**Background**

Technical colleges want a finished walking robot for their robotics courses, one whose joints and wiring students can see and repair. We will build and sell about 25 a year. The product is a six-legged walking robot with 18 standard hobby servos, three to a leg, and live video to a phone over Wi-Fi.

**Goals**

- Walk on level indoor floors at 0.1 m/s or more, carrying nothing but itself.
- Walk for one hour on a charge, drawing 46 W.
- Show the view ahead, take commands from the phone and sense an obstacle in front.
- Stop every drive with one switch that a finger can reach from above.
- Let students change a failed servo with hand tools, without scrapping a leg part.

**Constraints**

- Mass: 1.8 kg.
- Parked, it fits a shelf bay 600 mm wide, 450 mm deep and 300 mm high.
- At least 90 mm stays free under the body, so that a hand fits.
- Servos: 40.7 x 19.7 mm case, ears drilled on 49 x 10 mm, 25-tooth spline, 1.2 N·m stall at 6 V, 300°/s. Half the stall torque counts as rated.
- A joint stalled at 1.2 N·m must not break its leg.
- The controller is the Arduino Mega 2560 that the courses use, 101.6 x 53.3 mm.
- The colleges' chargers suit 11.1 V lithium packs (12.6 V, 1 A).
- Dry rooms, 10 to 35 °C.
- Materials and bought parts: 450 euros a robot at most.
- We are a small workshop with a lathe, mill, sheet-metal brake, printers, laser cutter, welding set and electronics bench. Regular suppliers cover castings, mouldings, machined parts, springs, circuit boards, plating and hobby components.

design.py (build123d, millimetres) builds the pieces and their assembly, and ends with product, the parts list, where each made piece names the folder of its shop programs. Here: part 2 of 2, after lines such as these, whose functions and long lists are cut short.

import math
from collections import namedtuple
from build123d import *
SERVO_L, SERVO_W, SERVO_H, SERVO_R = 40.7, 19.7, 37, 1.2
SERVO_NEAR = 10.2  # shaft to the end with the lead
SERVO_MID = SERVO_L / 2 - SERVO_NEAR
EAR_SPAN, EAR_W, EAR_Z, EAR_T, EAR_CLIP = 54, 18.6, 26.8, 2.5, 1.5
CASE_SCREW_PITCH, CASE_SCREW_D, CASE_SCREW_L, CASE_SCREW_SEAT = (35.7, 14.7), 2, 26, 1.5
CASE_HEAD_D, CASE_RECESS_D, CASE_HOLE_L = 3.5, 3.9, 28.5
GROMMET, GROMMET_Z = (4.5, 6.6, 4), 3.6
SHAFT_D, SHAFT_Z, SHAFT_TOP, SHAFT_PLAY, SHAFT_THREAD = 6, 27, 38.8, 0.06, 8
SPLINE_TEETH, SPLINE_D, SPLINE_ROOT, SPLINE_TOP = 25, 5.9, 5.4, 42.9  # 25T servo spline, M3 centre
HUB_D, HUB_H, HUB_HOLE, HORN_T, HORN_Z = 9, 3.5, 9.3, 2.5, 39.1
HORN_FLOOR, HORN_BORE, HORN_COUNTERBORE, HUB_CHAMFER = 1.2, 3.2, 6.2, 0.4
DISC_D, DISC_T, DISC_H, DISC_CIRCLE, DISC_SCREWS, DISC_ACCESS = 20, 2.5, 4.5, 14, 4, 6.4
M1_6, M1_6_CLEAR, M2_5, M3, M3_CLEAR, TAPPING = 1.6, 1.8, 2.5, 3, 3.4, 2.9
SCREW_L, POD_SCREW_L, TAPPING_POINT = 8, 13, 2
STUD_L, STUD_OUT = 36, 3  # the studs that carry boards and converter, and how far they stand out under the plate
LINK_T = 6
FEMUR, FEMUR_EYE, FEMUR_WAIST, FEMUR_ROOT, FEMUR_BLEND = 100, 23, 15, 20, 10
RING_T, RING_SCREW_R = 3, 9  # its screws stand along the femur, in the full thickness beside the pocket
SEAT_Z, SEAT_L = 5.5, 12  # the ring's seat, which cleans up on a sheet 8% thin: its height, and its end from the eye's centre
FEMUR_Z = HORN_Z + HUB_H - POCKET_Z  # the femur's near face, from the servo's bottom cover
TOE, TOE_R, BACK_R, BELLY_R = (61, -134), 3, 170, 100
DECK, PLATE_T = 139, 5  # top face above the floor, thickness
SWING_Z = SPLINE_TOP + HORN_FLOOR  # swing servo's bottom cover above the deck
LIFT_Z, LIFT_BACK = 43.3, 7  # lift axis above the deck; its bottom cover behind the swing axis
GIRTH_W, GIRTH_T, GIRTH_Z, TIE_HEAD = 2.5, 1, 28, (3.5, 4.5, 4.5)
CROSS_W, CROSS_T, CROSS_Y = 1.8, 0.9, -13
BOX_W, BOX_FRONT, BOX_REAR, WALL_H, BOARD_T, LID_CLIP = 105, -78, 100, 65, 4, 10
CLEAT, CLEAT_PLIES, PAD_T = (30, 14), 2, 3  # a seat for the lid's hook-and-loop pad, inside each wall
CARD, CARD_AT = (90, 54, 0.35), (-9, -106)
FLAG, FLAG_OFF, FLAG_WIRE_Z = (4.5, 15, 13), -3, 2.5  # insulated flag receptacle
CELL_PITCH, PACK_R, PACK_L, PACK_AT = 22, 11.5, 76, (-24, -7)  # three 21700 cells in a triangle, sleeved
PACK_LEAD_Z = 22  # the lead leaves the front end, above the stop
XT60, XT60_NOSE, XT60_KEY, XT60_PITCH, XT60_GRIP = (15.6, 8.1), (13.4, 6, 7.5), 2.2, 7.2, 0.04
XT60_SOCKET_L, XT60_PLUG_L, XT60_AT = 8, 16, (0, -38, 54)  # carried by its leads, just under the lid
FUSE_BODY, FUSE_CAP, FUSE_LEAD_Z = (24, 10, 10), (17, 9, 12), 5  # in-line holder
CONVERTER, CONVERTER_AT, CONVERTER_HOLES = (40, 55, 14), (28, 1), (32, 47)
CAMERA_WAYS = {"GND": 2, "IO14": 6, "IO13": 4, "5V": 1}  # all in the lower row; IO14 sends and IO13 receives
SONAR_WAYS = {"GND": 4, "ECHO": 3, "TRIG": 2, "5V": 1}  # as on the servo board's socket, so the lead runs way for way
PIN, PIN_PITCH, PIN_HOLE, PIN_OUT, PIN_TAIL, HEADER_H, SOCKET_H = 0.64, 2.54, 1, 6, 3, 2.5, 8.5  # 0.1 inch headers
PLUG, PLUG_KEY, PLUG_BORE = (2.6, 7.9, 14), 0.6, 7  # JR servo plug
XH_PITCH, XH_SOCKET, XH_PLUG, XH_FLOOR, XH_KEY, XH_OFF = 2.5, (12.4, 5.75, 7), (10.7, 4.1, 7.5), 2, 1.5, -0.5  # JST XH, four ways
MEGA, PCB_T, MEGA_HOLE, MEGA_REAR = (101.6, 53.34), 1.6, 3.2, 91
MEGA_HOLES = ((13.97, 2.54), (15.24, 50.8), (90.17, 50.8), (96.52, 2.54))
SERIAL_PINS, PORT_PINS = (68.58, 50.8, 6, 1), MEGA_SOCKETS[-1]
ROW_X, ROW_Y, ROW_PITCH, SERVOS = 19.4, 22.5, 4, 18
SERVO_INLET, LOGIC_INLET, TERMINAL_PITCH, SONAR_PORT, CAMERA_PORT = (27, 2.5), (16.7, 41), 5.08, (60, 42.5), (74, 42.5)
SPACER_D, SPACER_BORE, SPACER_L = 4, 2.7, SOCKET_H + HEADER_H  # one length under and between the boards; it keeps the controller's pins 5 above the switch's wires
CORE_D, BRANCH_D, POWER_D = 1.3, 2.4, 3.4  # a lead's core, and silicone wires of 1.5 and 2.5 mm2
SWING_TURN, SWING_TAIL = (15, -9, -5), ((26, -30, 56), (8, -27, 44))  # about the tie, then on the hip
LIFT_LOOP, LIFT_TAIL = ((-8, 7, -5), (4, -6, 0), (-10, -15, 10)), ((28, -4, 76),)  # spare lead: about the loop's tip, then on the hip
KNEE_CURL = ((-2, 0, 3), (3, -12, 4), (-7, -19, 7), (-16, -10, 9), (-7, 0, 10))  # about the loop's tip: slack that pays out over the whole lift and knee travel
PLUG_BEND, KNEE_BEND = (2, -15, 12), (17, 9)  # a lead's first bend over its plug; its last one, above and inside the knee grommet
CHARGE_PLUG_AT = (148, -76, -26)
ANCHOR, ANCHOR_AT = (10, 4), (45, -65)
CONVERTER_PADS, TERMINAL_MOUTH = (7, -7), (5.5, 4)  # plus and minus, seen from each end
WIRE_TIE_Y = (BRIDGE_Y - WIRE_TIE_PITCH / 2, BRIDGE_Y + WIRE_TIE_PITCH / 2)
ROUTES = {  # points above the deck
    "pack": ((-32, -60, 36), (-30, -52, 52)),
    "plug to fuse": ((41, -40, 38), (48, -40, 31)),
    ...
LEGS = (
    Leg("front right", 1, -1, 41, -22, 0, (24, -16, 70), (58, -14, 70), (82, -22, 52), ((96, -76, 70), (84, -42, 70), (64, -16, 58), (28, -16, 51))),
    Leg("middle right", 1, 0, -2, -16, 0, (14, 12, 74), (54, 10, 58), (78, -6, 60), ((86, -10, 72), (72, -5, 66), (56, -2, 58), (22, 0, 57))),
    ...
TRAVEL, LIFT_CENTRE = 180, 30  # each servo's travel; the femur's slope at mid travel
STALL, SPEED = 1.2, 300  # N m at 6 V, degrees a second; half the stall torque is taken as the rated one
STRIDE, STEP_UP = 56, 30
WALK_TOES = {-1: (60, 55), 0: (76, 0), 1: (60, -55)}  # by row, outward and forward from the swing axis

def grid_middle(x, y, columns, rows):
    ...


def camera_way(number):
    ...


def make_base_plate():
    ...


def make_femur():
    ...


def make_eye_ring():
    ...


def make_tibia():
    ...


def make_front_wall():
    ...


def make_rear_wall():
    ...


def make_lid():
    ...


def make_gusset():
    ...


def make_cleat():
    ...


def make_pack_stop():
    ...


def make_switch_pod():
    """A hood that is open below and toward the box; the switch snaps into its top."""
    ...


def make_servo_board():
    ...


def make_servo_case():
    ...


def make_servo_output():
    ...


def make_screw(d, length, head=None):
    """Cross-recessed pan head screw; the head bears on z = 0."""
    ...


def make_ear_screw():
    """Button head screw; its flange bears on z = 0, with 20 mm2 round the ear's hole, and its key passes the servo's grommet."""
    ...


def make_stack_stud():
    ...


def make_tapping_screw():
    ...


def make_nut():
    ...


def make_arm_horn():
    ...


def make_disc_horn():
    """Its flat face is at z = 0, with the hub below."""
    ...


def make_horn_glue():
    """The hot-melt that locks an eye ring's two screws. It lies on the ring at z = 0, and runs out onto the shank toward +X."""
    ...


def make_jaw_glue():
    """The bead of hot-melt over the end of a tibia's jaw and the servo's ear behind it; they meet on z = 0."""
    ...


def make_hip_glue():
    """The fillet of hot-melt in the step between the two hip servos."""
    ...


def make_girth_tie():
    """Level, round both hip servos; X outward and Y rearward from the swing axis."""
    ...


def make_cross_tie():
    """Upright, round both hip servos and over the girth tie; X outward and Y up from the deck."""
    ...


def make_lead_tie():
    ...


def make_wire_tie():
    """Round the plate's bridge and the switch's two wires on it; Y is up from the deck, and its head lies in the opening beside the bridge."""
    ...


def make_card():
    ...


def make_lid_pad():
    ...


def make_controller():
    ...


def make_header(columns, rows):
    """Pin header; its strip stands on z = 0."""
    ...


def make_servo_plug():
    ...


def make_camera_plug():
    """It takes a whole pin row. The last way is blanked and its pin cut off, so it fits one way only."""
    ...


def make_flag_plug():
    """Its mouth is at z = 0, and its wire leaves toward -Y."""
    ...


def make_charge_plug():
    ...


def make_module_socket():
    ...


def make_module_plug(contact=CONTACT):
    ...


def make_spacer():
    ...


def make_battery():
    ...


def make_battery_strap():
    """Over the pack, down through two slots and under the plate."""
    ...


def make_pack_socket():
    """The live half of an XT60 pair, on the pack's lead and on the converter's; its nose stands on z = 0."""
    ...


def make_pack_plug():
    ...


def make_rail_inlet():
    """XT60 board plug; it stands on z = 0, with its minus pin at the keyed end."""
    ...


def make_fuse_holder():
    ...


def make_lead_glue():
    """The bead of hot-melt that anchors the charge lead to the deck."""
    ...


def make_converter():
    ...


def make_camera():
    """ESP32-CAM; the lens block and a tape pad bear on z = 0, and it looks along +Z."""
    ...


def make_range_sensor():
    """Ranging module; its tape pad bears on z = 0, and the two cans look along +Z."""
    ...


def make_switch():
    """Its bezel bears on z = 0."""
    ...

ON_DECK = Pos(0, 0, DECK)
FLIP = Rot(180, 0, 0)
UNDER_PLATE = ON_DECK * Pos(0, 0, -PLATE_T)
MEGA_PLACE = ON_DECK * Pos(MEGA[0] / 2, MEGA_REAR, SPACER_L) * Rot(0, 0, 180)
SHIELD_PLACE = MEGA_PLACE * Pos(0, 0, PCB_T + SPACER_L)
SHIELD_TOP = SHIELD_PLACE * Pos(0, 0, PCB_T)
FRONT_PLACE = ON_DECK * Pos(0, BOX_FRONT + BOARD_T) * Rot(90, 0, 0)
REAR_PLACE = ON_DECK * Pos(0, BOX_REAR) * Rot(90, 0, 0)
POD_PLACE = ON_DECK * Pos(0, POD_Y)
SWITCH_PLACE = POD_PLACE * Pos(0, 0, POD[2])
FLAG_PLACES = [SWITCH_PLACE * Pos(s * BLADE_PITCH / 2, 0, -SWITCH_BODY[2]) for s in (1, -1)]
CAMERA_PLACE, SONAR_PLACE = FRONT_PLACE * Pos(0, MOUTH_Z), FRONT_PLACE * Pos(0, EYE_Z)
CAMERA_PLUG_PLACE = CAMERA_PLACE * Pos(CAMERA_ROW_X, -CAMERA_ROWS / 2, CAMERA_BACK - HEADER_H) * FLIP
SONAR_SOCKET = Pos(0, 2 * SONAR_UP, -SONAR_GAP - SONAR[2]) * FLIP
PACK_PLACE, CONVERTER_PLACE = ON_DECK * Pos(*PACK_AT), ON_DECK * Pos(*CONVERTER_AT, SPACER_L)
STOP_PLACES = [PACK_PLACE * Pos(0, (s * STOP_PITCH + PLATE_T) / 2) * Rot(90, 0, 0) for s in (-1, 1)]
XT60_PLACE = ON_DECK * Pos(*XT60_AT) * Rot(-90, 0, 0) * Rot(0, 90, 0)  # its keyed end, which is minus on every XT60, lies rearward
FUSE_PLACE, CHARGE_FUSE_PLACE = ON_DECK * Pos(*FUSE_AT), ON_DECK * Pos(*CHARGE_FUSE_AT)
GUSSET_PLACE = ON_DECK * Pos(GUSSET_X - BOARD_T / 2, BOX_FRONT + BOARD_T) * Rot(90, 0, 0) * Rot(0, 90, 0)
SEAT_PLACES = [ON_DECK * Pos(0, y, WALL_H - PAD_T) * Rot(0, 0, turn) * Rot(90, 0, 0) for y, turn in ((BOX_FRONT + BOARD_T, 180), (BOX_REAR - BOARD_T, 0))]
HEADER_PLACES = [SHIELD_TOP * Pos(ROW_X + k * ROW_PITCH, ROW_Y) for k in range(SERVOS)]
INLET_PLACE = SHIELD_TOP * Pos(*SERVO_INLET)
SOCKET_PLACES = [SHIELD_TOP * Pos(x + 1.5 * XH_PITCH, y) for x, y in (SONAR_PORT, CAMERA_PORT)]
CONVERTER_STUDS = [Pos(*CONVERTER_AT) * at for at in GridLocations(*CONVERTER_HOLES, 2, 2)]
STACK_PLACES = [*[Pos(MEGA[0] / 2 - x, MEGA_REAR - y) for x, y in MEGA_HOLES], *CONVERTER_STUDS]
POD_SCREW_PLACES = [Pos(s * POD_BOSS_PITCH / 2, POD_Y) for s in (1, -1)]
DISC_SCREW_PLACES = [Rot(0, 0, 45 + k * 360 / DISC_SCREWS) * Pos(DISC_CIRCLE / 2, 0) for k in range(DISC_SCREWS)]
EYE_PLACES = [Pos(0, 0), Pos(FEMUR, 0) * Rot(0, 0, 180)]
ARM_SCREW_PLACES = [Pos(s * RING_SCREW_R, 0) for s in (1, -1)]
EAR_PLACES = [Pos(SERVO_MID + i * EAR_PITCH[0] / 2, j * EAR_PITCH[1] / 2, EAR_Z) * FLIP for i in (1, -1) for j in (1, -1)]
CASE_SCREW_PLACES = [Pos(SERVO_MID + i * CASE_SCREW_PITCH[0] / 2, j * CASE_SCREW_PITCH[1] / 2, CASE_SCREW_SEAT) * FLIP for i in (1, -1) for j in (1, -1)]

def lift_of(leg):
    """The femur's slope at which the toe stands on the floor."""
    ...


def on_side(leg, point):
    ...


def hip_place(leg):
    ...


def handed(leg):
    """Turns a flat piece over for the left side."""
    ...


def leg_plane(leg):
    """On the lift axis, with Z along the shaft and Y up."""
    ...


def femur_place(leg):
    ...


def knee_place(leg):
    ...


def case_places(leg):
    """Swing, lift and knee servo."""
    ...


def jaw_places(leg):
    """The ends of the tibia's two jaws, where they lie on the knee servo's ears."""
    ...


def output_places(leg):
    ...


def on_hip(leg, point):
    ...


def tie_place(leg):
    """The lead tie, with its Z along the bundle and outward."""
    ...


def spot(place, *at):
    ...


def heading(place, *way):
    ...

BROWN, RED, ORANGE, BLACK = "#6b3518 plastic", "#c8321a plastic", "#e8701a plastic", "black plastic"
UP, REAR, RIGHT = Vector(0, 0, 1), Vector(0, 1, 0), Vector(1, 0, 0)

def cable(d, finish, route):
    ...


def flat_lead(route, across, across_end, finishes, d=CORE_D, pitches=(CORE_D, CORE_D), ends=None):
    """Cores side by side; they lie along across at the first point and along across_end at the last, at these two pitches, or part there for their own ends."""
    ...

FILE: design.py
def servo_leads(n, leg):
    """The three leads of a leg, each from its plug, through the tie, to its servo's grommet."""
    hip, femur, tibia = (f"{link} {leg.name}" for link in ("hip", "femur", "tibia"))
    tie, outward, leads = tie_place(leg), heading(hip_place(leg), leg.side, 0, 0), []
    ways = ([Vector(leg.tie) + SWING_TURN, *SWING_TAIL], [*[Vector(leg.loop) + step for step in LIFT_LOOP], *LIFT_TAIL], [Vector(leg.loop) + step for step in KNEE_CURL])
    tails = [[(hip, on_hip(leg, tuple(p)), None) for p in way] for way in ways]
    tails[2].append((femur, on_hip(leg, leg.arch), None))
    for k, (case, tail) in enumerate(zip(case_places(leg), tails)):
        plug, layer = HEADER_PLACES[3 * n + k], UP * (0, -1, 1)[k] * CORE_D
        mouth = spot(plug, 0, 0, HEADER_H + PLUG[2])
        grommet, out = spot(case, -SERVO_NEAR - GROMMET[0], 0, GROMMET_Z), heading(case, -1, 0, 0)
        route = [("frame", mouth, UP), ("frame", mouth + Vector(leg.side * PLUG_BEND[0], PLUG_BEND[1], PLUG_BEND[2] + leg.row * 2 * CORE_D) + layer, Vector(leg.side * 0.25, -1, 0))]
        route += [("frame", on_side(leg, p) + layer, None) for p in leg.run[::-1]]
        route += [(hip, tie.position + layer, heading(tie, 0, 0, 1)), *tail]
        if k == 2:
            route.append((tibia, grommet + out * KNEE_BEND[0] - outward * KNEE_BEND[1], None))
        route.append((tibia if k == 2 else hip, grommet, -out))
        leads += flat_lead(route, heading(plug, 0, 1, 0), heading(case, 0, 1, 0), (BROWN, RED, ORANGE), pitches=(PIN_PITCH, CORE_D))
    return leads


def fixed(start, leaving, route, end, arriving):
    """A route that stays on the frame."""
    return [("frame", start, leaving), *[("frame", spot(ON_DECK, *p), None) for p in ROUTES[route]], ("frame", end, arriving)]


def box_leads():
    pack, socket = spot(PACK_PLACE, 0, -PACK_L / 2, PACK_LEAD_Z), spot(XT60_PLACE, 0, 0, -XT60_SOCKET_L)
    plus, minus = (spot(XT60_PLACE, 0, 0, XT60_PLUG_L) + REAR * s * XT60_PITCH / 2 for s in (-1, 1))
    fuse, charge_fuse = ([spot(place, s * FUSE_BODY[0] / 2, 0, FUSE_LEAD_Z) for s in (1, -1)] for place in (FUSE_PLACE, CHARGE_FUSE_PLACE))
    inlet, outlet = ([spot(CONVERTER_PLACE, end * x, end * CONVERTER_HOLES[1] / 2, CONVERTER[2]) for x in CONVERTER_PADS] for end in (-1, 1))
    tap = [at + RIGHT * (POWER_D + BRANCH_D) / 2 * s for at, s in zip(inlet, (-1, 1))]
    flags = [spot(place, 0, FLAG_OFF - FLAG[1] / 2, FLAG_WIRE_Z - FLAG[2]) for place in FLAG_PLACES]
    servo = [spot(INLET_PLACE, s * XT60_PITCH / 2, 0, XT60_PLUG_L + XT60_SOCKET_L) for s in (1, -1)]
    logic = [spot(SHIELD_TOP, LOGIC_INLET[0] - TERMINAL_MOUTH[0], LOGIC_INLET[1] - k * TERMINAL_PITCH, TERMINAL_MOUTH[1]) for k in (0, 1)]
    plugs = [spot(place, 0, 0, XH_FLOOR + XH_PLUG[2]) for place in SOCKET_PLACES]
    sensor = [spot(SONAR_PLACE * SONAR_SOCKET, (number - 2.5) * XH_PITCH, 0, XH_FLOOR + XH_PLUG[2]) for number in SONAR_WAYS.values()]
    camera = [spot(CAMERA_PLUG_PLACE, camera_way(number), 0, PLUG[2]) for number in CAMERA_WAYS.values()]
    module = {"finishes": (BLACK, BROWN, ORANGE, RED), "pitches": (XH_PITCH, XH_PITCH)}
    leads = [
        *flat_lead(fixed(pack, -REAR, "pack", socket, RIGHT), RIGHT, REAR, (BLACK, RED), POWER_D, (POWER_D, XT60_PITCH)),
        cable(POWER_D, RED, fixed(plus, RIGHT, "plug to fuse", fuse[0], -RIGHT)),
        cable(POWER_D, RED, fixed(fuse[1], -RIGHT, "fuse to switch", flags[0], REAR)),
        cable(POWER_D, RED, fixed(flags[1], -REAR, "switch to converter", inlet[0], -UP)),
        cable(POWER_D, BLACK, fixed(minus, RIGHT, "pack return", inlet[1], -UP)),
        cable(POWER_D, RED, fixed(outlet[0], UP, "servo supply", servo[0], -UP)),
        cable(POWER_D, BLACK, fixed(outlet[1], UP, "servo return", servo[1], -UP)),
        cable(BRANCH_D, RED, fixed(tap[0], UP, "logic supply", logic[0], -RIGHT)),
        cable(BRANCH_D, BLACK, fixed(tap[1], UP, "logic return", logic[1], -RIGHT)),
        cable(BRANCH_D, RED, fixed(plus, RIGHT, "plug to charge fuse", charge_fuse[0], -RIGHT)),
        *flat_lead(fixed(plugs[0], UP, "range sensor", (sensor[0] + sensor[-1]) / 2, -REAR), RIGHT, RIGHT, **module, ends=sensor),
        *flat_lead(fixed(plugs[1], UP, "camera", camera[0], -REAR), RIGHT, RIGHT, **module, ends=camera),
    ]
    # The charge lead's two cores lie side by side from the anchor on
    anchor = [spot(ON_DECK * Pos(*ANCHOR_AT), s * ANCHOR[0] / 2, 0, CORE_D) for s in (-1, 1)]
    hanging = [("frame", anchor[0], RIGHT), *fixed(anchor[1], RIGHT, "anchor to plug", spot(ON_DECK, *CHARGE_PLUG_AT), -UP)]
    starts = ((minus, RIGHT, "charge return"), (charge_fuse[1], -RIGHT, "charge fuse to anchor"))
    for core, start in zip(flat_lead(hanging, REAR, RIGHT, (BLACK, RED), pitches=(XH_PITCH, XH_PITCH)), starts):
        _, at, way = core["through"][0]
        core["through"][:1] = cable(CORE_D, core["finish"], fixed(*start, Vector(at), Vector(way)))["through"]
        leads.append(core)
    return leads


# ---------------------------------------------------------------- gait
def standing_toe(leg):
    """Outward and forward from the swing axis, as drawn."""
    toe = spot(knee_place(leg), leg.side * TOE[0], TOE[1], EAR_Z + EAR_T + LINK_T / 2) - hip_place(leg).position
    return Vector(leg.side * toe.X, -toe.Y)


def reach_to(leg, tucked, back, up):
    """Joint values for a toe part way (0 to 1) from its standing to its walking place, moved back along the body and up from the floor."""
    toe = standing_toe(leg) * (1 - tucked) + Vector(WALK_TOES[leg.row]) * tucked
    aside = EAR_Z + EAR_T + LINK_T / 2 - LIFT_BACK
    out, forward = toe.X, toe.Y - back
    radial = math.sqrt(out**2 + forward**2 - aside**2)
    swing = math.atan2(forward, out) - math.atan2(aside, radial)
    x, z, shin = radial - SERVO_W, TOE_R + up - DECK - LIFT_Z, math.hypot(*TOE)
    lift = math.atan2(z, x) + math.acos((FEMUR**2 + x**2 + z**2 - shin**2) / (2 * FEMUR * math.hypot(x, z)))
    claw = math.atan2(z - FEMUR * math.sin(lift), x - FEMUR * math.cos(lift)) - math.atan2(TOE[1], TOE[0])
    swing, lift, claw = math.degrees(swing) - leg.swing, math.degrees(lift) - lift_of(leg), math.degrees(claw) - leg.claw
    return {f"swing {leg.name}": round(swing, 1), f"lift {leg.name}": round(lift, 1), f"knee {leg.name}": round(claw - lift, 1)}


def stance(first, second, seconds=0.25):
    """The two tripods, each at (tucked, back, up)."""
    move = {}
    for n, leg in enumerate(LEGS):
        move |= reach_to(leg, *(second if n % 2 else first))
    return {"move": move, "seconds": seconds, "steady": True}


def show():
    spread, between = (0, 0, 0), (0.5, 0, STEP_UP)
    still, high, ahead, behind = (1, 0, 0), (1, 0, STEP_UP), (1, -STRIDE / 2, 0), (1, STRIDE / 2, 0)
    tuck = [stance(*step, 0.4) for step in ((spread, spread), (spread, between), (spread, still), (between, still), (still, still))]
    cycle = [stance(high, still), stance(ahead, behind), stance(still, high), stance(behind, ahead)]
    wave = [{"move": {"lift front right": lift, "knee front right": knee}, "seconds": 0.6} for lift, knee in ((92, 10), (70, 80))]
    return [*tuck[1:], *cycle * 4, stance(high, still), stance(still, still), *wave, stance(still, still, 0.6), *tuck[-2::-1]]


if __name__ == "__main__":
    case, output, arm_horn, disc_horn = make_servo_case(), make_servo_output(), make_arm_horn(), make_disc_horn()
    case_screw = make_screw(CASE_SCREW_D, CASE_SCREW_L, (CASE_HEAD_D, CASE_SCREW_SEAT))
    arm_screw, m3_screw, stack_stud = make_screw(M1_6, SCREW_L), make_screw(M3, SCREW_L), make_stack_stud()
    ear_screw, pod_screw, nut, cleat, lid_pad = make_ear_screw(), make_tapping_screw(), make_nut(), make_cleat(), make_lid_pad()
    pack_stop, fuse_holder, flag_plug, jaw_glue = make_pack_stop(), make_fuse_holder(), make_flag_plug(), make_jaw_glue()
    femur, eye_ring, tibia, horn_glue, hip_glue = make_femur(), make_eye_ring(), make_tibia(), make_horn_glue(), make_hip_glue()
    girth_tie, cross_tie, lead_tie = make_girth_tie(), make_cross_tie(), make_lead_tie()
    servo_header, servo_plug, spacer, wire_tie = make_header(1, 3), make_servo_plug(), make_spacer(), make_wire_tie()
    module_socket, module_plug, xt60_socket = make_module_socket(), make_module_plug(), make_pack_socket()
    cases = [place for leg in LEGS for place in case_places(leg)]
    outputs = [place for leg in LEGS for place in output_places(leg)]
    discs, arms = outputs[::3], [place for k, place in enumerate(outputs) if k % 3]
    seats = [femur_place(leg) * at * Pos(0, 0, FEMUR_Z + SEAT_Z) for leg in LEGS for at in EYE_PLACES]
    spacers = [*[ON_DECK * at for at in STACK_PLACES], *[MEGA_PLACE * Pos(*at, PCB_T) for at in MEGA_HOLES]]
    stack_feet = [UNDER_PLATE * at * FLIP for at in STACK_PLACES]
    stack_tops = [*[SHIELD_TOP * Pos(*at) for at in MEGA_HOLES], *[ON_DECK * at * Pos(0, 0, SPACER_L + CONVERTER[2]) for at in CONVERTER_STUDS]]

    assembly = Compound(children=[
        UNDER_PLATE * make_base_plate(),  # Base plate-1
        FRONT_PLACE * make_front_wall(),  # Front wall-1
        REAR_PLACE * make_rear_wall(),  # Rear wall-1
        ON_DECK * Pos(0, (BOX_FRONT + BOX_REAR) / 2, WALL_H) * make_lid(),  # Lid-1
        GUSSET_PLACE * make_gusset(),  # Gusset-1
        *[place * Pos(0, 0, k * BOARD_T) * cleat for place in SEAT_PLACES for k in range(CLEAT_PLIES)],  # Cleat
        *[place * lid_pad for place in SEAT_PLACES],  # Lid pad
        ON_DECK * Pos(*CARD_AT) * make_card(),  # Name card-1
        *[femur_place(leg) * Pos(0, 0, FEMUR_Z) * femur for leg in LEGS],  # Femur
        *[place * eye_ring for place in seats],  # Eye ring
        *[knee_place(leg) * Pos(0, 0, EAR_Z + EAR_T + LINK_T / 2) * handed(leg) * Pos(0, 0, -LINK_T / 2) * tibia for leg in LEGS],  # Tibia
        *[place * case for place in cases],  # Servo case
        *[place * output for place in outputs],  # Servo output
        *[place * at * case_screw for place in cases for at in CASE_SCREW_PLACES],  # Servo case screw
        *[place * Pos(0, 0, SWING_Z) * disc_horn for place in discs],  # Disc horn
        *[place * Pos(0, 0, HORN_Z) * arm_horn for place in arms],  # Arm horn
        *[place * Pos(0, 0, SPLINE_TOP + HORN_FLOOR) * m3_screw for place in outputs],  # Centre screw
        *[place * Pos(0, 0, SWING_Z + PLATE_T) * at * m3_screw for place in discs for at in DISC_SCREW_PLACES],  # Disc screw
        *[place * Pos(0, 0, RING_T) * at * arm_screw for place in seats for at in ARM_SCREW_PLACES],  # Arm screw
        *[place * at * ear_screw for place in cases[2::3] for at in EAR_PLACES],  # Ear screw
        *[place * jaw_glue for leg in LEGS for place in jaw_places(leg)],  # Jaw glue
        *[place * Pos(0, 0, RING_T) * horn_glue for place in seats],  # Horn glue
        *[hip_place(leg) * Pos(leg.side * SERVO_W / 2, -SERVO_MID, SWING_Z) * Rot(90, 0, 0) * Rot(0, 0, 45 + 45 * leg.side) * hip_glue for leg in LEGS],  # Hip glue
        *[hip_place(leg) * Pos(0, 0, GIRTH_Z) * handed(leg) * girth_tie for leg in LEGS],  # Girth tie
        *[hip_place(leg) * Pos(0, CROSS_Y) * Rot(90, 0, 0) * handed(leg) * cross_tie for leg in LEGS],  # Cross tie
        *[tie_place(leg) * lead_tie for leg in LEGS],  # Lead tie
        MEGA_PLACE * make_controller(),  # Controller-1
        SHIELD_PLACE * make_servo_board(),  # Servo board-1
        SHIELD_PLACE * Pos(*grid_middle(*PORT_PINS)) * FLIP * make_header(*PORT_PINS[2:]),  # Port header-1
        SHIELD_PLACE * Pos(*grid_middle(*SERIAL_PINS)) * FLIP * make_header(*SERIAL_PINS[2:]),  # Serial header-1
        *[place * servo_header for place in HEADER_PLACES],  # Servo header
        *[place * Pos(0, 0, HEADER_H) * servo_plug for place in HEADER_PLACES],  # Servo plug
        *[place * module_socket for place in SOCKET_PLACES],  # Module socket
        *[place * Pos(0, 0, XH_FLOOR) * module_plug for place in (*SOCKET_PLACES, SONAR_PLACE * SONAR_SOCKET)],  # Module plug
        CAMERA_PLUG_PLACE * make_camera_plug(),  # Camera plug-1
        INLET_PLACE * make_rail_inlet(),  # Rail inlet-1
        INLET_PLACE * Pos(0, 0, XT60_PLUG_L) * FLIP * xt60_socket,  # Rail socket-1
        *[place * spacer for place in spacers],  # Spacer
        *[ON_DECK * Pos(0, y) * Rot(90, 0, 0) * wire_tie for y in WIRE_TIE_Y],  # Wire tie
        *[place * Pos(0, 0, STUD_OUT) * stack_stud for place in stack_feet],  # Stack stud
        *[place * nut for place in (*stack_feet, *stack_tops)],  # Stack nut
        *[place * pack_stop for place in STOP_PLACES],  # Pack stop
        PACK_PLACE * make_battery(),  # Battery-1
        PACK_PLACE * make_battery_strap(),  # Battery strap-1
        XT60_PLACE * xt60_socket,  # Pack socket-1
        XT60_PLACE * make_pack_plug(),  # Pack plug-1
        FUSE_PLACE * fuse_holder,  # Fuse holder-1
        CHARGE_FUSE_PLACE * fuse_holder,  # Charge fuse-1
        ON_DECK * Pos(*ANCHOR_AT) * make_lead_glue(),  # Lead glue-1
        CONVERTER_PLACE * make_converter(),  # Converter-1
        CAMERA_PLACE * make_camera(),  # Camera-1
        SONAR_PLACE * make_range_sensor(),  # Range sensor-1
        POD_PLACE * make_switch_pod(),  # Switch pod-1
        *[UNDER_PLATE * at * FLIP * pod_screw for at in POD_SCREW_PLACES],  # Pod screw
        SWITCH_PLACE * make_switch(),  # Power switch-1
        *[place * flag_plug for place in FLAG_PLACES],  # Flag plug
        ON_DECK * Pos(*CHARGE_PLUG_AT) * make_charge_plug(),  # Charge plug-1
    ])

    def copies(name, first, count=1):
        """count copies of a piece, after the first so many."""
        return [f"{name}-{first + k + 1}" for k in range(count)]

    def servo(k):
        return [f"Servo case-{k + 1}", *copies("Servo case screw", 4 * k, 4)]

    def put(names, way, travel=30):
        return {"put": names, "from": list(way), "travel": travel}

    bodies, joints, drives, joins, leg_steps = {"frame": ["Base plate-1"]}, [], [], [], []
    for n, leg in enumerate(LEGS):
        hip, thigh, shin = (f"{link} {leg.name}" for link in ("hip", "femur", "tibia"))
        swing_case, lift_case, knee_case = copies("Servo case", 3 * n, 3)
        shafts, centre_screws, horns, glues = copies("Servo output", 3 * n, 3), copies("Centre screw", 3 * n, 3), copies("Arm horn", 2 * n, 2), copies("Horn glue", 2 * n, 2)
        link, claw, seam, girth, cross, bundle = (f"{name}-{n + 1}" for name in ("Femur", "Tibia", "Hip glue", "Girth tie", "Cross tie", "Lead tie"))
        rings, arm_screws, ear_screws, beads = copies("Eye ring", 2 * n, 2), copies("Arm screw", 4 * n, 4), copies("Ear screw", 4 * n, 4), copies("Jaw glue", 2 * n, 2)
        front, outward = heading(leg_plane(leg), 0, 0, 1), heading(hip_place(leg), leg.side, 0, 0)
        past_grommet = [list(-front * 12), list(heading(cases[3 * n + 2], -1, 0, 0) * 30)]  # the upper ear's screws are set in from above, between ear and grommet
        bodies[hip] = [*servo(3 * n), *servo(3 * n + 1), seam, girth, cross, bundle]
        bodies[thigh] = [link, *horns, *rings, *glues, *arm_screws, *shafts[1:], *centre_screws[1:]]
        bodies[shin] = [claw, *servo(3 * n + 2), *ear_screws, *beads]
        # Each range is the servo's whole travel. Near the ends of the swing a leg can meet its neighbour, so the gait stays short of them.
        axes = (("swing", "frame", hip, Vector(0, 0, -leg.side), leg.centre - leg.swing), ("lift", hip, thigh, front * leg.side, LIFT_CENTRE - lift_of(leg)), ("knee", thigh, shin, front * leg.side, lift_of(leg) - leg.claw))
        for k, (name, on, moves, axis, centre) in enumerate(axes):
            joints.append({"name": f"{name} {leg.name}", "type": "hinge", "on": on, "moves": moves, "at": list(spot(cases[3 * n + k], 0, 0, SERVO_H)), "axis": list(axis), "range": [round(centre) - TRAVEL / 2, round(centre) + TRAVEL / 2]})
            drives.append({"joint": f"{name} {leg.name}", "by": [f"Servo case-{3 * n + k + 1}", shafts[k]], "rated": STALL / 2, "peak": STALL, "speed": SPEED, "brake": False})
        joins += [[swing_case, lift_case, "glue"], [seam, swing_case, "glue"], [seam, lift_case, "glue"], *[[tie, held, "tie"] for tie in (girth, cross) for held in (swing_case, lift_case)]]
        # Each horn is bedded in acrylic cement, which also welds the annealed ring to the annealed femur; the screws hold the ring down while it sets, and after
        joins += [[held, link, "glue"] for held in (*horns, *rings, *glues)]
        joins += [[glue, ring, "glue"] for glue, ring in zip(glues, rings)]
        joins += [[bead, held, "glue"] for bead in beads for held in (claw, knee_case)]
        leg_steps += [
            {"group": hip, "steps": [{"put": [*servo(3 * n), shafts[0]]}, put([*servo(3 * n + 1), shafts[1]], outward), {"put": [seam], "in_place": "poured"}, {"put": [girth], "in_place": "tied"}, {"put": [cross], "in_place": "tied"}]},
            {"group": thigh, "steps": [{"put": [link]}, put(horns, front), put(rings, front), put(arm_screws, front)]},
            {"group": shin, "steps": [{"put": [claw]}, put([*servo(3 * n + 2), shafts[2]], -front), put(ear_screws[:2], -front, 40), {"put": ear_screws[2:], "path": past_grommet}, {"put": beads, "in_place": "poured"}]},
            {"group": f"leg {leg.name}", "steps": [{"put": [f"@{hip}"]}, put([f"@{thigh}"], front), put([f"@{shin}"], -front), put(centre_screws[1:], front), {"put": glues, "in_place": "poured"}]},
            put([f"@leg {leg.name}"], UP, 70),
            put(centre_screws[:1], -UP),
        ]

    SERVO = "standard metal-gear servo MG996R class, 6 V, 12 kg cm, with potentiometer"
    WHITE_ACRYLIC = {"material": "acrylic", "finish": "#f2f2ee plastic"}
    FOAM_BOARD = {"material": "foam", "finish": "#f4f4f2 plastic"}  # rigid paper-faced polystyrene foam board, not a soft foam
    NYLON_TIE = {"material": "PA6", "finish": "white plastic", "flexible": True}
    HOT_MELT = {"bought": "hot-melt glue (EVA resin), from an 11 mm stick", "material": "EVA resin", "finish": "white plastic"}
    BLACK_PART = {"finish": "black plastic"}

    product = {
        "name": "Six-legged walking robot (hexapod) with 18 servos and live video",
        "yearly": 25,
        "pieces": {
            "Base plate": {"folder": "base_plate", **WHITE_ACRYLIC},
            "Femur": {"folder": "femur", **WHITE_ACRYLIC},
            "Eye ring": {"folder": "eye_ring", **WHITE_ACRYLIC},
            "Tibia": {"folder": "tibia", **WHITE_ACRYLIC},
            "Front wall": {"folder": "front_wall", **FOAM_BOARD},
            "Rear wall": {"folder": "rear_wall", **FOAM_BOARD},
            "Lid": {"folder": "lid", **FOAM_BOARD},
            "Gusset": {"folder": "gusset", **FOAM_BOARD},
            "Cleat": {"folder": "cleat", **FOAM_BOARD},
            "Pack stop": {"folder": "pack_stop", **WHITE_ACRYLIC},
            "Switch pod": {"folder": "switch_pod", "material": "PETG", "finish": "white plastic"},
            "Servo board": {"folder": "servo_board", "material": "FR4", "finish": "green plastic"},
            "Servo case": {"bought": SERVO, "material": "ABS", "grams": 49, **BLACK_PART},
            "Servo output": {"bought": SERVO, "material": "brass", "finish": "brass", "grams": 3.6, "threads": [{"male": False, "d": M3, "pitch": 0.5, "from": [0, 0, SPLINE_TOP], "to": [0, 0, SPLINE_TOP - SHAFT_THREAD]}]},
            "Servo case screw": {"bought": SERVO, "material": "steel", "finish": "zinc steel", "grams": 0.6},

            "Disc horn": {"bought": "round aluminium servo horn 25T, 20 x 4.5, four M3 on a 14 mm circle", "material": "aluminium", "finish": "aluminium", "grams": 2.2, "threads": [{"male": False, "d": M3, "pitch": 0.5, "from": list(at.position), "to": list(spot(at, 0, 0, -DISC_T))} for at in DISC_SCREW_PLACES]},
            "Arm horn": {"bought": "double-arm servo horn 25T, 34 long and 6 high, with 2 mm link holes", "material": "PA6-GF30", "grams": 1, **BLACK_PART},
            # The screws are bought with a nylon locking patch, since liquid thread lock crazes acrylic
            "Centre screw": {"bought": "ISO7045 M3x8", "finish": "blackened steel"},
            "Ear screw": {"bought": "flanged button head socket screw M3 x 8, ISO 7380-2", "material": "steel", "finish": "zinc steel", "grams": 0.65, "threads": [{"male": True, "d": M3, "pitch": 0.5, "from": [0, 0, 0], "to": [0, 0, -SCREW_L]}]},
            "Disc screw": {"bought": "ISO7045 M3x8"},
            "Arm screw": {"bought": "ISO7045 M1.6x8"},
            "Stack stud": {"bought": "ROD M2.5x36"},
            "Stack nut": {"bought": "ISO4032 M2.5"},
            "Pod screw": {"bought": "TAPPING 2.9x13"},
            "Horn glue": {**HOT_MELT, "grams": 0.7},
            "Jaw glue": {**HOT_MELT, "grams": 0.07},
            "Hip glue": {**HOT_MELT, "grams": 0.15},
            "Lead glue": {**HOT_MELT, "grams": 0.25},
            "Lid pad": {"bought": "self-adhesive hook-and-loop tape, 30 x 8, both halves", "material": "fabric", "finish": "white plastic", "grams": 0.3},
            "Girth tie": {"bought": "cable tie 2.5 x 200", "grams": 0.5, **NYLON_TIE},
            "Cross tie": {"bought": "binding tie 1.8 x 200", "grams": 0.3, **NYLON_TIE},
            "Lead tie": {"bought": "cable tie 2.5 x 100", "grams": 0.2, **NYLON_TIE},
            "Wire tie": {"bought": "cable tie 2.5 x 75", "grams": 0.15, **NYLON_TIE},
            "Name card": {"bought": "business card 90 x 54", "material": "card", "finish": "white paint", "grams": 1.5},
            "Controller": {"bought": "Arduino Mega 2560 controller board, 5 V", "material": "FR4", "finish": "#0b6f8a plastic", "grams": 37},
            "Port header": {"bought": "pin header 2 x 18, 2.54 mm", "material": "brass", "grams": 2.4, **BLACK_PART},
            "Serial header": {"bought": "pin header 1 x 6, 2.54 mm", "material": "brass", "grams": 0.4, **BLACK_PART},
            "Servo header": {"bought": "pin header 1 x 3, 2.54 mm, 3 A", "material": "brass", "grams": 0.2, **BLACK_PART},
            "Servo plug": {"bought": "JR servo plug, 3 ways, 3 A", "material": "PA6", "grams": 0.4, **BLACK_PART},
            "Module socket": {"bought": "JST XH socket, 4 ways, 3 A", "material": "PA6", "finish": "white plastic", "grams": 0.5},
            "Module plug": {"bought": "JST XH plug, 4 ways, 3 A", "material": "PA6", "finish": "white plastic", "grams": 0.4},
            "Camera plug": {"bought": "crimp housing 1 x 8, 2.54 mm, with four contacts and a keying pin", "material": "PA6", "grams": 0.8, **BLACK_PART},
            "Flag plug": {"bought": "insulated flag receptacle 6.3 mm, for 2.5 mm2", "material": "PA6", "finish": "blue plastic", "grams": 1},
            "Spacer": {"bought": "nylon spacer 4 x 2.7 x 11", "material": "PA6", "finish": "white plastic", "grams": 0.1},
            "Battery": {"bought": "lithium-ion battery pack 3S 21700, 11.1 V 5 Ah, with 40 A protection and balancing board and thermistor", "grams": 228, **BLACK_PART},
            "Battery strap": {"bought": "hook-and-loop strap 20 x 200", "material": "fabric", "flexible": True, "grams": 3, **BLACK_PART},
            "Pack socket": {"bought": "XT60 socket, 2 ways, 30 A", "material": "PA6", "finish": "yellow plastic", "grams": 3.3},
            "Pack plug": {"bought": "XT60 plug, 2 ways, 30 A", "material": "PA6", "finish": "yellow plastic", "grams": 3.3},
            "Rail inlet": {"bought": "XT60PB upright board plug, 2 ways, 30 A lasting and 60 A peak", "material": "PA6", "finish": "yellow plastic", "grams": 3.3},
            "Rail socket": {"bought": "XT60 lead socket, 2 ways, 30 A lasting and 60 A peak", "material": "PA6", "finish": "yellow plastic", "grams": 3.3},
            "Fuse holder": {"bought": "in-line fuse holder with pull-off cap and 20 A mini blade fuse", "material": "PVC", "grams": 6, **BLACK_PART},
            "Charge fuse": {"bought": "in-line fuse holder with pull-off cap and 2 A mini blade fuse", "material": "PVC", "grams": 6, **BLACK_PART},
            "Converter": {"bought": "step-down converter module, 9 to 25 V in, 6 V 25 A out, 50 A peak, in a finned case, with thermal cut-out", "material": "aluminium", "finish": "aluminium", "grams": 74},
            "Camera": {"bought": "ESP32-CAM Wi-Fi camera module, 5 V 1 W", "material": "FR4", "grams": 10, **BLACK_PART},
            "Range sensor": {"bought": "ultrasonic range sensor module with two 10 mm transducers, 5 V 0.05 W", "material": "FR4", "grams": 4, **BLACK_PART},
            "Power switch": {"bought": "snap-in rocker switch 28 x 11, 35 A at 14 V DC, with 6.3 mm tabs", "material": "PA6", "grams": 7, **BLACK_PART},
            "Charge plug": {"bought": "JST XH charging plug, 2 ways, 3 A", "material": "PA6", "finish": "#b89a6e plastic", "grams": 0.5},
        },
        "bodies": bodies,
        "joints": joints,
        "drives": drives,
        "balances": True,
        "joins": [
            *joins,
            # These take a solvent-free glue, since solvent would craze the plate's cut edges and eat the foam
            *[[name, "Base plate-1", "glue"] for name in ("Front wall-1", "Rear wall-1", "Gusset-1", "Pack stop-1", "Pack stop-2", "Lead glue-1", "Name card-1")],
            *[[name, "Front wall-1", "glue"] for name in ("Gusset-1", "Cleat-1")],
            ["Cleat-3", "Rear wall-1", "glue"],
            ["Cleat-2", "Cleat-1", "glue"],
            ["Cleat-4", "Cleat-3", "glue"],
            ["Power switch-1", "Switch pod-1", "snap"],
            # Each pad is a hook half stuck to its cleats and a loop half stuck to the lid, which lifts off by hand
            *[[f"Lid pad-{k + 1}", name, "glue"] for k in (0, 1) for name in ("Lid-1", *copies("Cleat", CLEAT_PLIES * k, CLEAT_PLIES))],
            # These four sit on double-sided tape, and peel off to be changed
            *[[name, "Base plate-1", "glue"] for name in ("Fuse holder-1", "Charge fuse-1")],
            *[[name, "Front wall-1", "glue"] for name in ("Camera-1", "Range sensor-1")],
            *[[name, "Base plate-1", "tie"] for name in copies("Wire tie", 0, 2)],
            *[["Battery strap-1", name, "tie"] for name in ("Battery-1", "Base plate-1")],
            *[[name, "Servo board-1", "solder"] for name in ("Port header-1", "Serial header-1", "Rail inlet-1", *copies("Servo header", 0, SERVOS), *copies("Module socket", 0, 2))],
            # The plugs are held by their sprung contacts, and pull out by hand
            ["Pack plug-1", "Pack socket-1", "press"],
            ["Rail socket-1", "Rail inlet-1", "press"],
            *[[plug, socket, "press"] for plug, socket in zip(copies("Module plug", 0, 3), (*copies("Module socket", 0, 2), "Range sensor-1"))],
            ["Camera plug-1", "Camera-1", "press"],
            *[[plug, "Power switch-1", "press"] for plug in copies("Flag plug", 0, 2)],
            *[[plug, header, "press"] for plug, header in zip(copies("Servo plug", 0, SERVOS), copies("Servo header", 0, SERVOS))],
        ],
        # Battery rail: 11.1 V (9.6 to 12.6), 4 A walking, 17 A at the converter's lasting limit and 31 A for moments, in 2.5 mm2 wire:
        #   from the pack's 40 A protection board through the XT60 pair, the 20 A fuse and the 35 A power switch to the converter.
        #   The switch's two wires are tied down on the deck, 5 under the controller's pins.
        #   The switch is the stop: it cuts all drives. Parting the XT60 frees the pack and leaves every lead dead.
        # Charge lead: 12.6 V, 1 A, from the charge plug through its own 2 A fuse to the robot's half of the XT60 pair.
        # Servo rail: 6 V, 6.6 A walking, 22.5 A with all servos at rated torque and 45 A if all start at once,
        #   in 2.5 mm2 wire from the converter (25 A, 50 A peak) to the keyed inlet J1 on the servo board (30 A, 60 A peak),
        #   and through the 25 A blade fuse F20 into the middle of the rail. The pack's lead is too short to reach J1.
        #   Each servo has its own driver and potentiometer, its own resettable fuse (F1 to F18: holds 1.6 A, and 1.3 A at 45 C,
        #   which bears the rated torque's 1.25 A; a start passes, and it trips by 2.8 A, below the plug's 3 A)
        #   and its own three-core lead (2.5 A stalled, made up to length) to J2 to J19,
        #   pulsed by controller pins D24 to D41: swing, lift and knee of each leg, in the order of LEGS.
        # Logic rail: 5 V, 0.45 A at most, from the switched battery rail, in 1.5 mm2 wire to terminal BT1, fuse F19 and step-down module U1;
        #   it feeds the range sensor (J22, pins D14 and D15), the camera (J23, serial pins D18 and D19)
        #   and, through diode D4, the controller (J20), so that a USB lead feeds nothing but the controller.
        "cables": [*[lead for n, leg in enumerate(LEGS) for lead in servo_leads(n, leg)], *box_leads()],
        "order": [
            {"put": ["Base plate-1"]},
            put(copies("Disc horn", 0, 6), UP),
            put(copies("Disc screw", 0, 6 * DISC_SCREWS), -UP),
            put(copies("Pack stop", 0, 2), UP),
            {"group": "stop switch", "steps": [{"put": ["Switch pod-1"]}, put(["Power switch-1"], UP), put(copies("Flag plug", 0, 2), -UP)]},
            put(["@stop switch"], UP),
            put(copies("Pod screw", 0, 2), -UP),
            # The studs are screwed through the plate first and locked by a nut under it; they locate every layer
            put(copies("Stack stud", 0, len(STACK_PLACES)), -UP, 45),
            put(copies("Stack nut", 0, len(STACK_PLACES)), -UP),
            put(copies("Spacer", 0, len(STACK_PLACES)), UP, 35),
            {"put": copies("Wire tie", 0, 2), "in_place": "tied"},
            put(["Controller-1", "Converter-1"], UP, 35),
            put(copies("Spacer", len(STACK_PLACES), len(MEGA_HOLES)), UP),
            {"group": "servo board", "steps": [{"put": ["Servo board-1"]}, put(["Port header-1", "Serial header-1"], -UP), put(["Rail inlet-1", *copies("Servo header", 0, SERVOS), *copies("Module socket", 0, 2)], UP)]},
            put(["@servo board"], UP),
            put(copies("Stack nut", len(STACK_PLACES), len(STACK_PLACES)), UP),
            put(["Battery-1", "Fuse holder-1", "Charge fuse-1"], UP, 45),
            {"put": ["Battery strap-1"], "in_place": "threaded"},
            {"group": "face", "steps": [{"put": ["Front wall-1"]}, put(["Camera-1", "Range sensor-1", "Cleat-1"], REAR), put(["Cleat-2", "Camera plug-1", "Module plug-3"], REAR)]},
            put(["@face"], UP, 45),
            put(["Gusset-1"], UP, 70),
            {"group": "back", "steps": [{"put": ["Rear wall-1"]}, put(["Cleat-3"], -REAR), put(["Cleat-4"], -REAR)]},
            put(["@back"], UP, 45),
            put(["Name card-1"], UP),
            *leg_steps,
            put(["Rail socket-1", *copies("Servo plug", 0, SERVOS), *copies("Module plug", 0, 2)], UP, 45),
            {"put": copies("Lead tie", 0, 6), "in_place": "tied"},
            put(["Charge plug-1"], RIGHT, 120),
            {"put": ["Lead glue-1"], "in_place": "poured"},
            put(["Pack socket-1"], UP),
            put(["Pack plug-1"], RIGHT, 15),
            put(copies("Lid pad", 0, 2), UP),
            put(["Lid-1"], UP),
        ],
        "show": show(),
        "spec": {
            "grams": 1800,
            "size": [480, 400, None],
            "volts": 11.1,
            "watts": 46,  # walking: 3.9 A to bear the weight and 2.7 A to move, at 6 V and 92%, and 3 W of logic
            "run_hours": 1,
            "loads": [{"joint": f"{name} middle right", "newton_metres": STALL} for name in ("swing", "lift", "knee")],
        },
    }
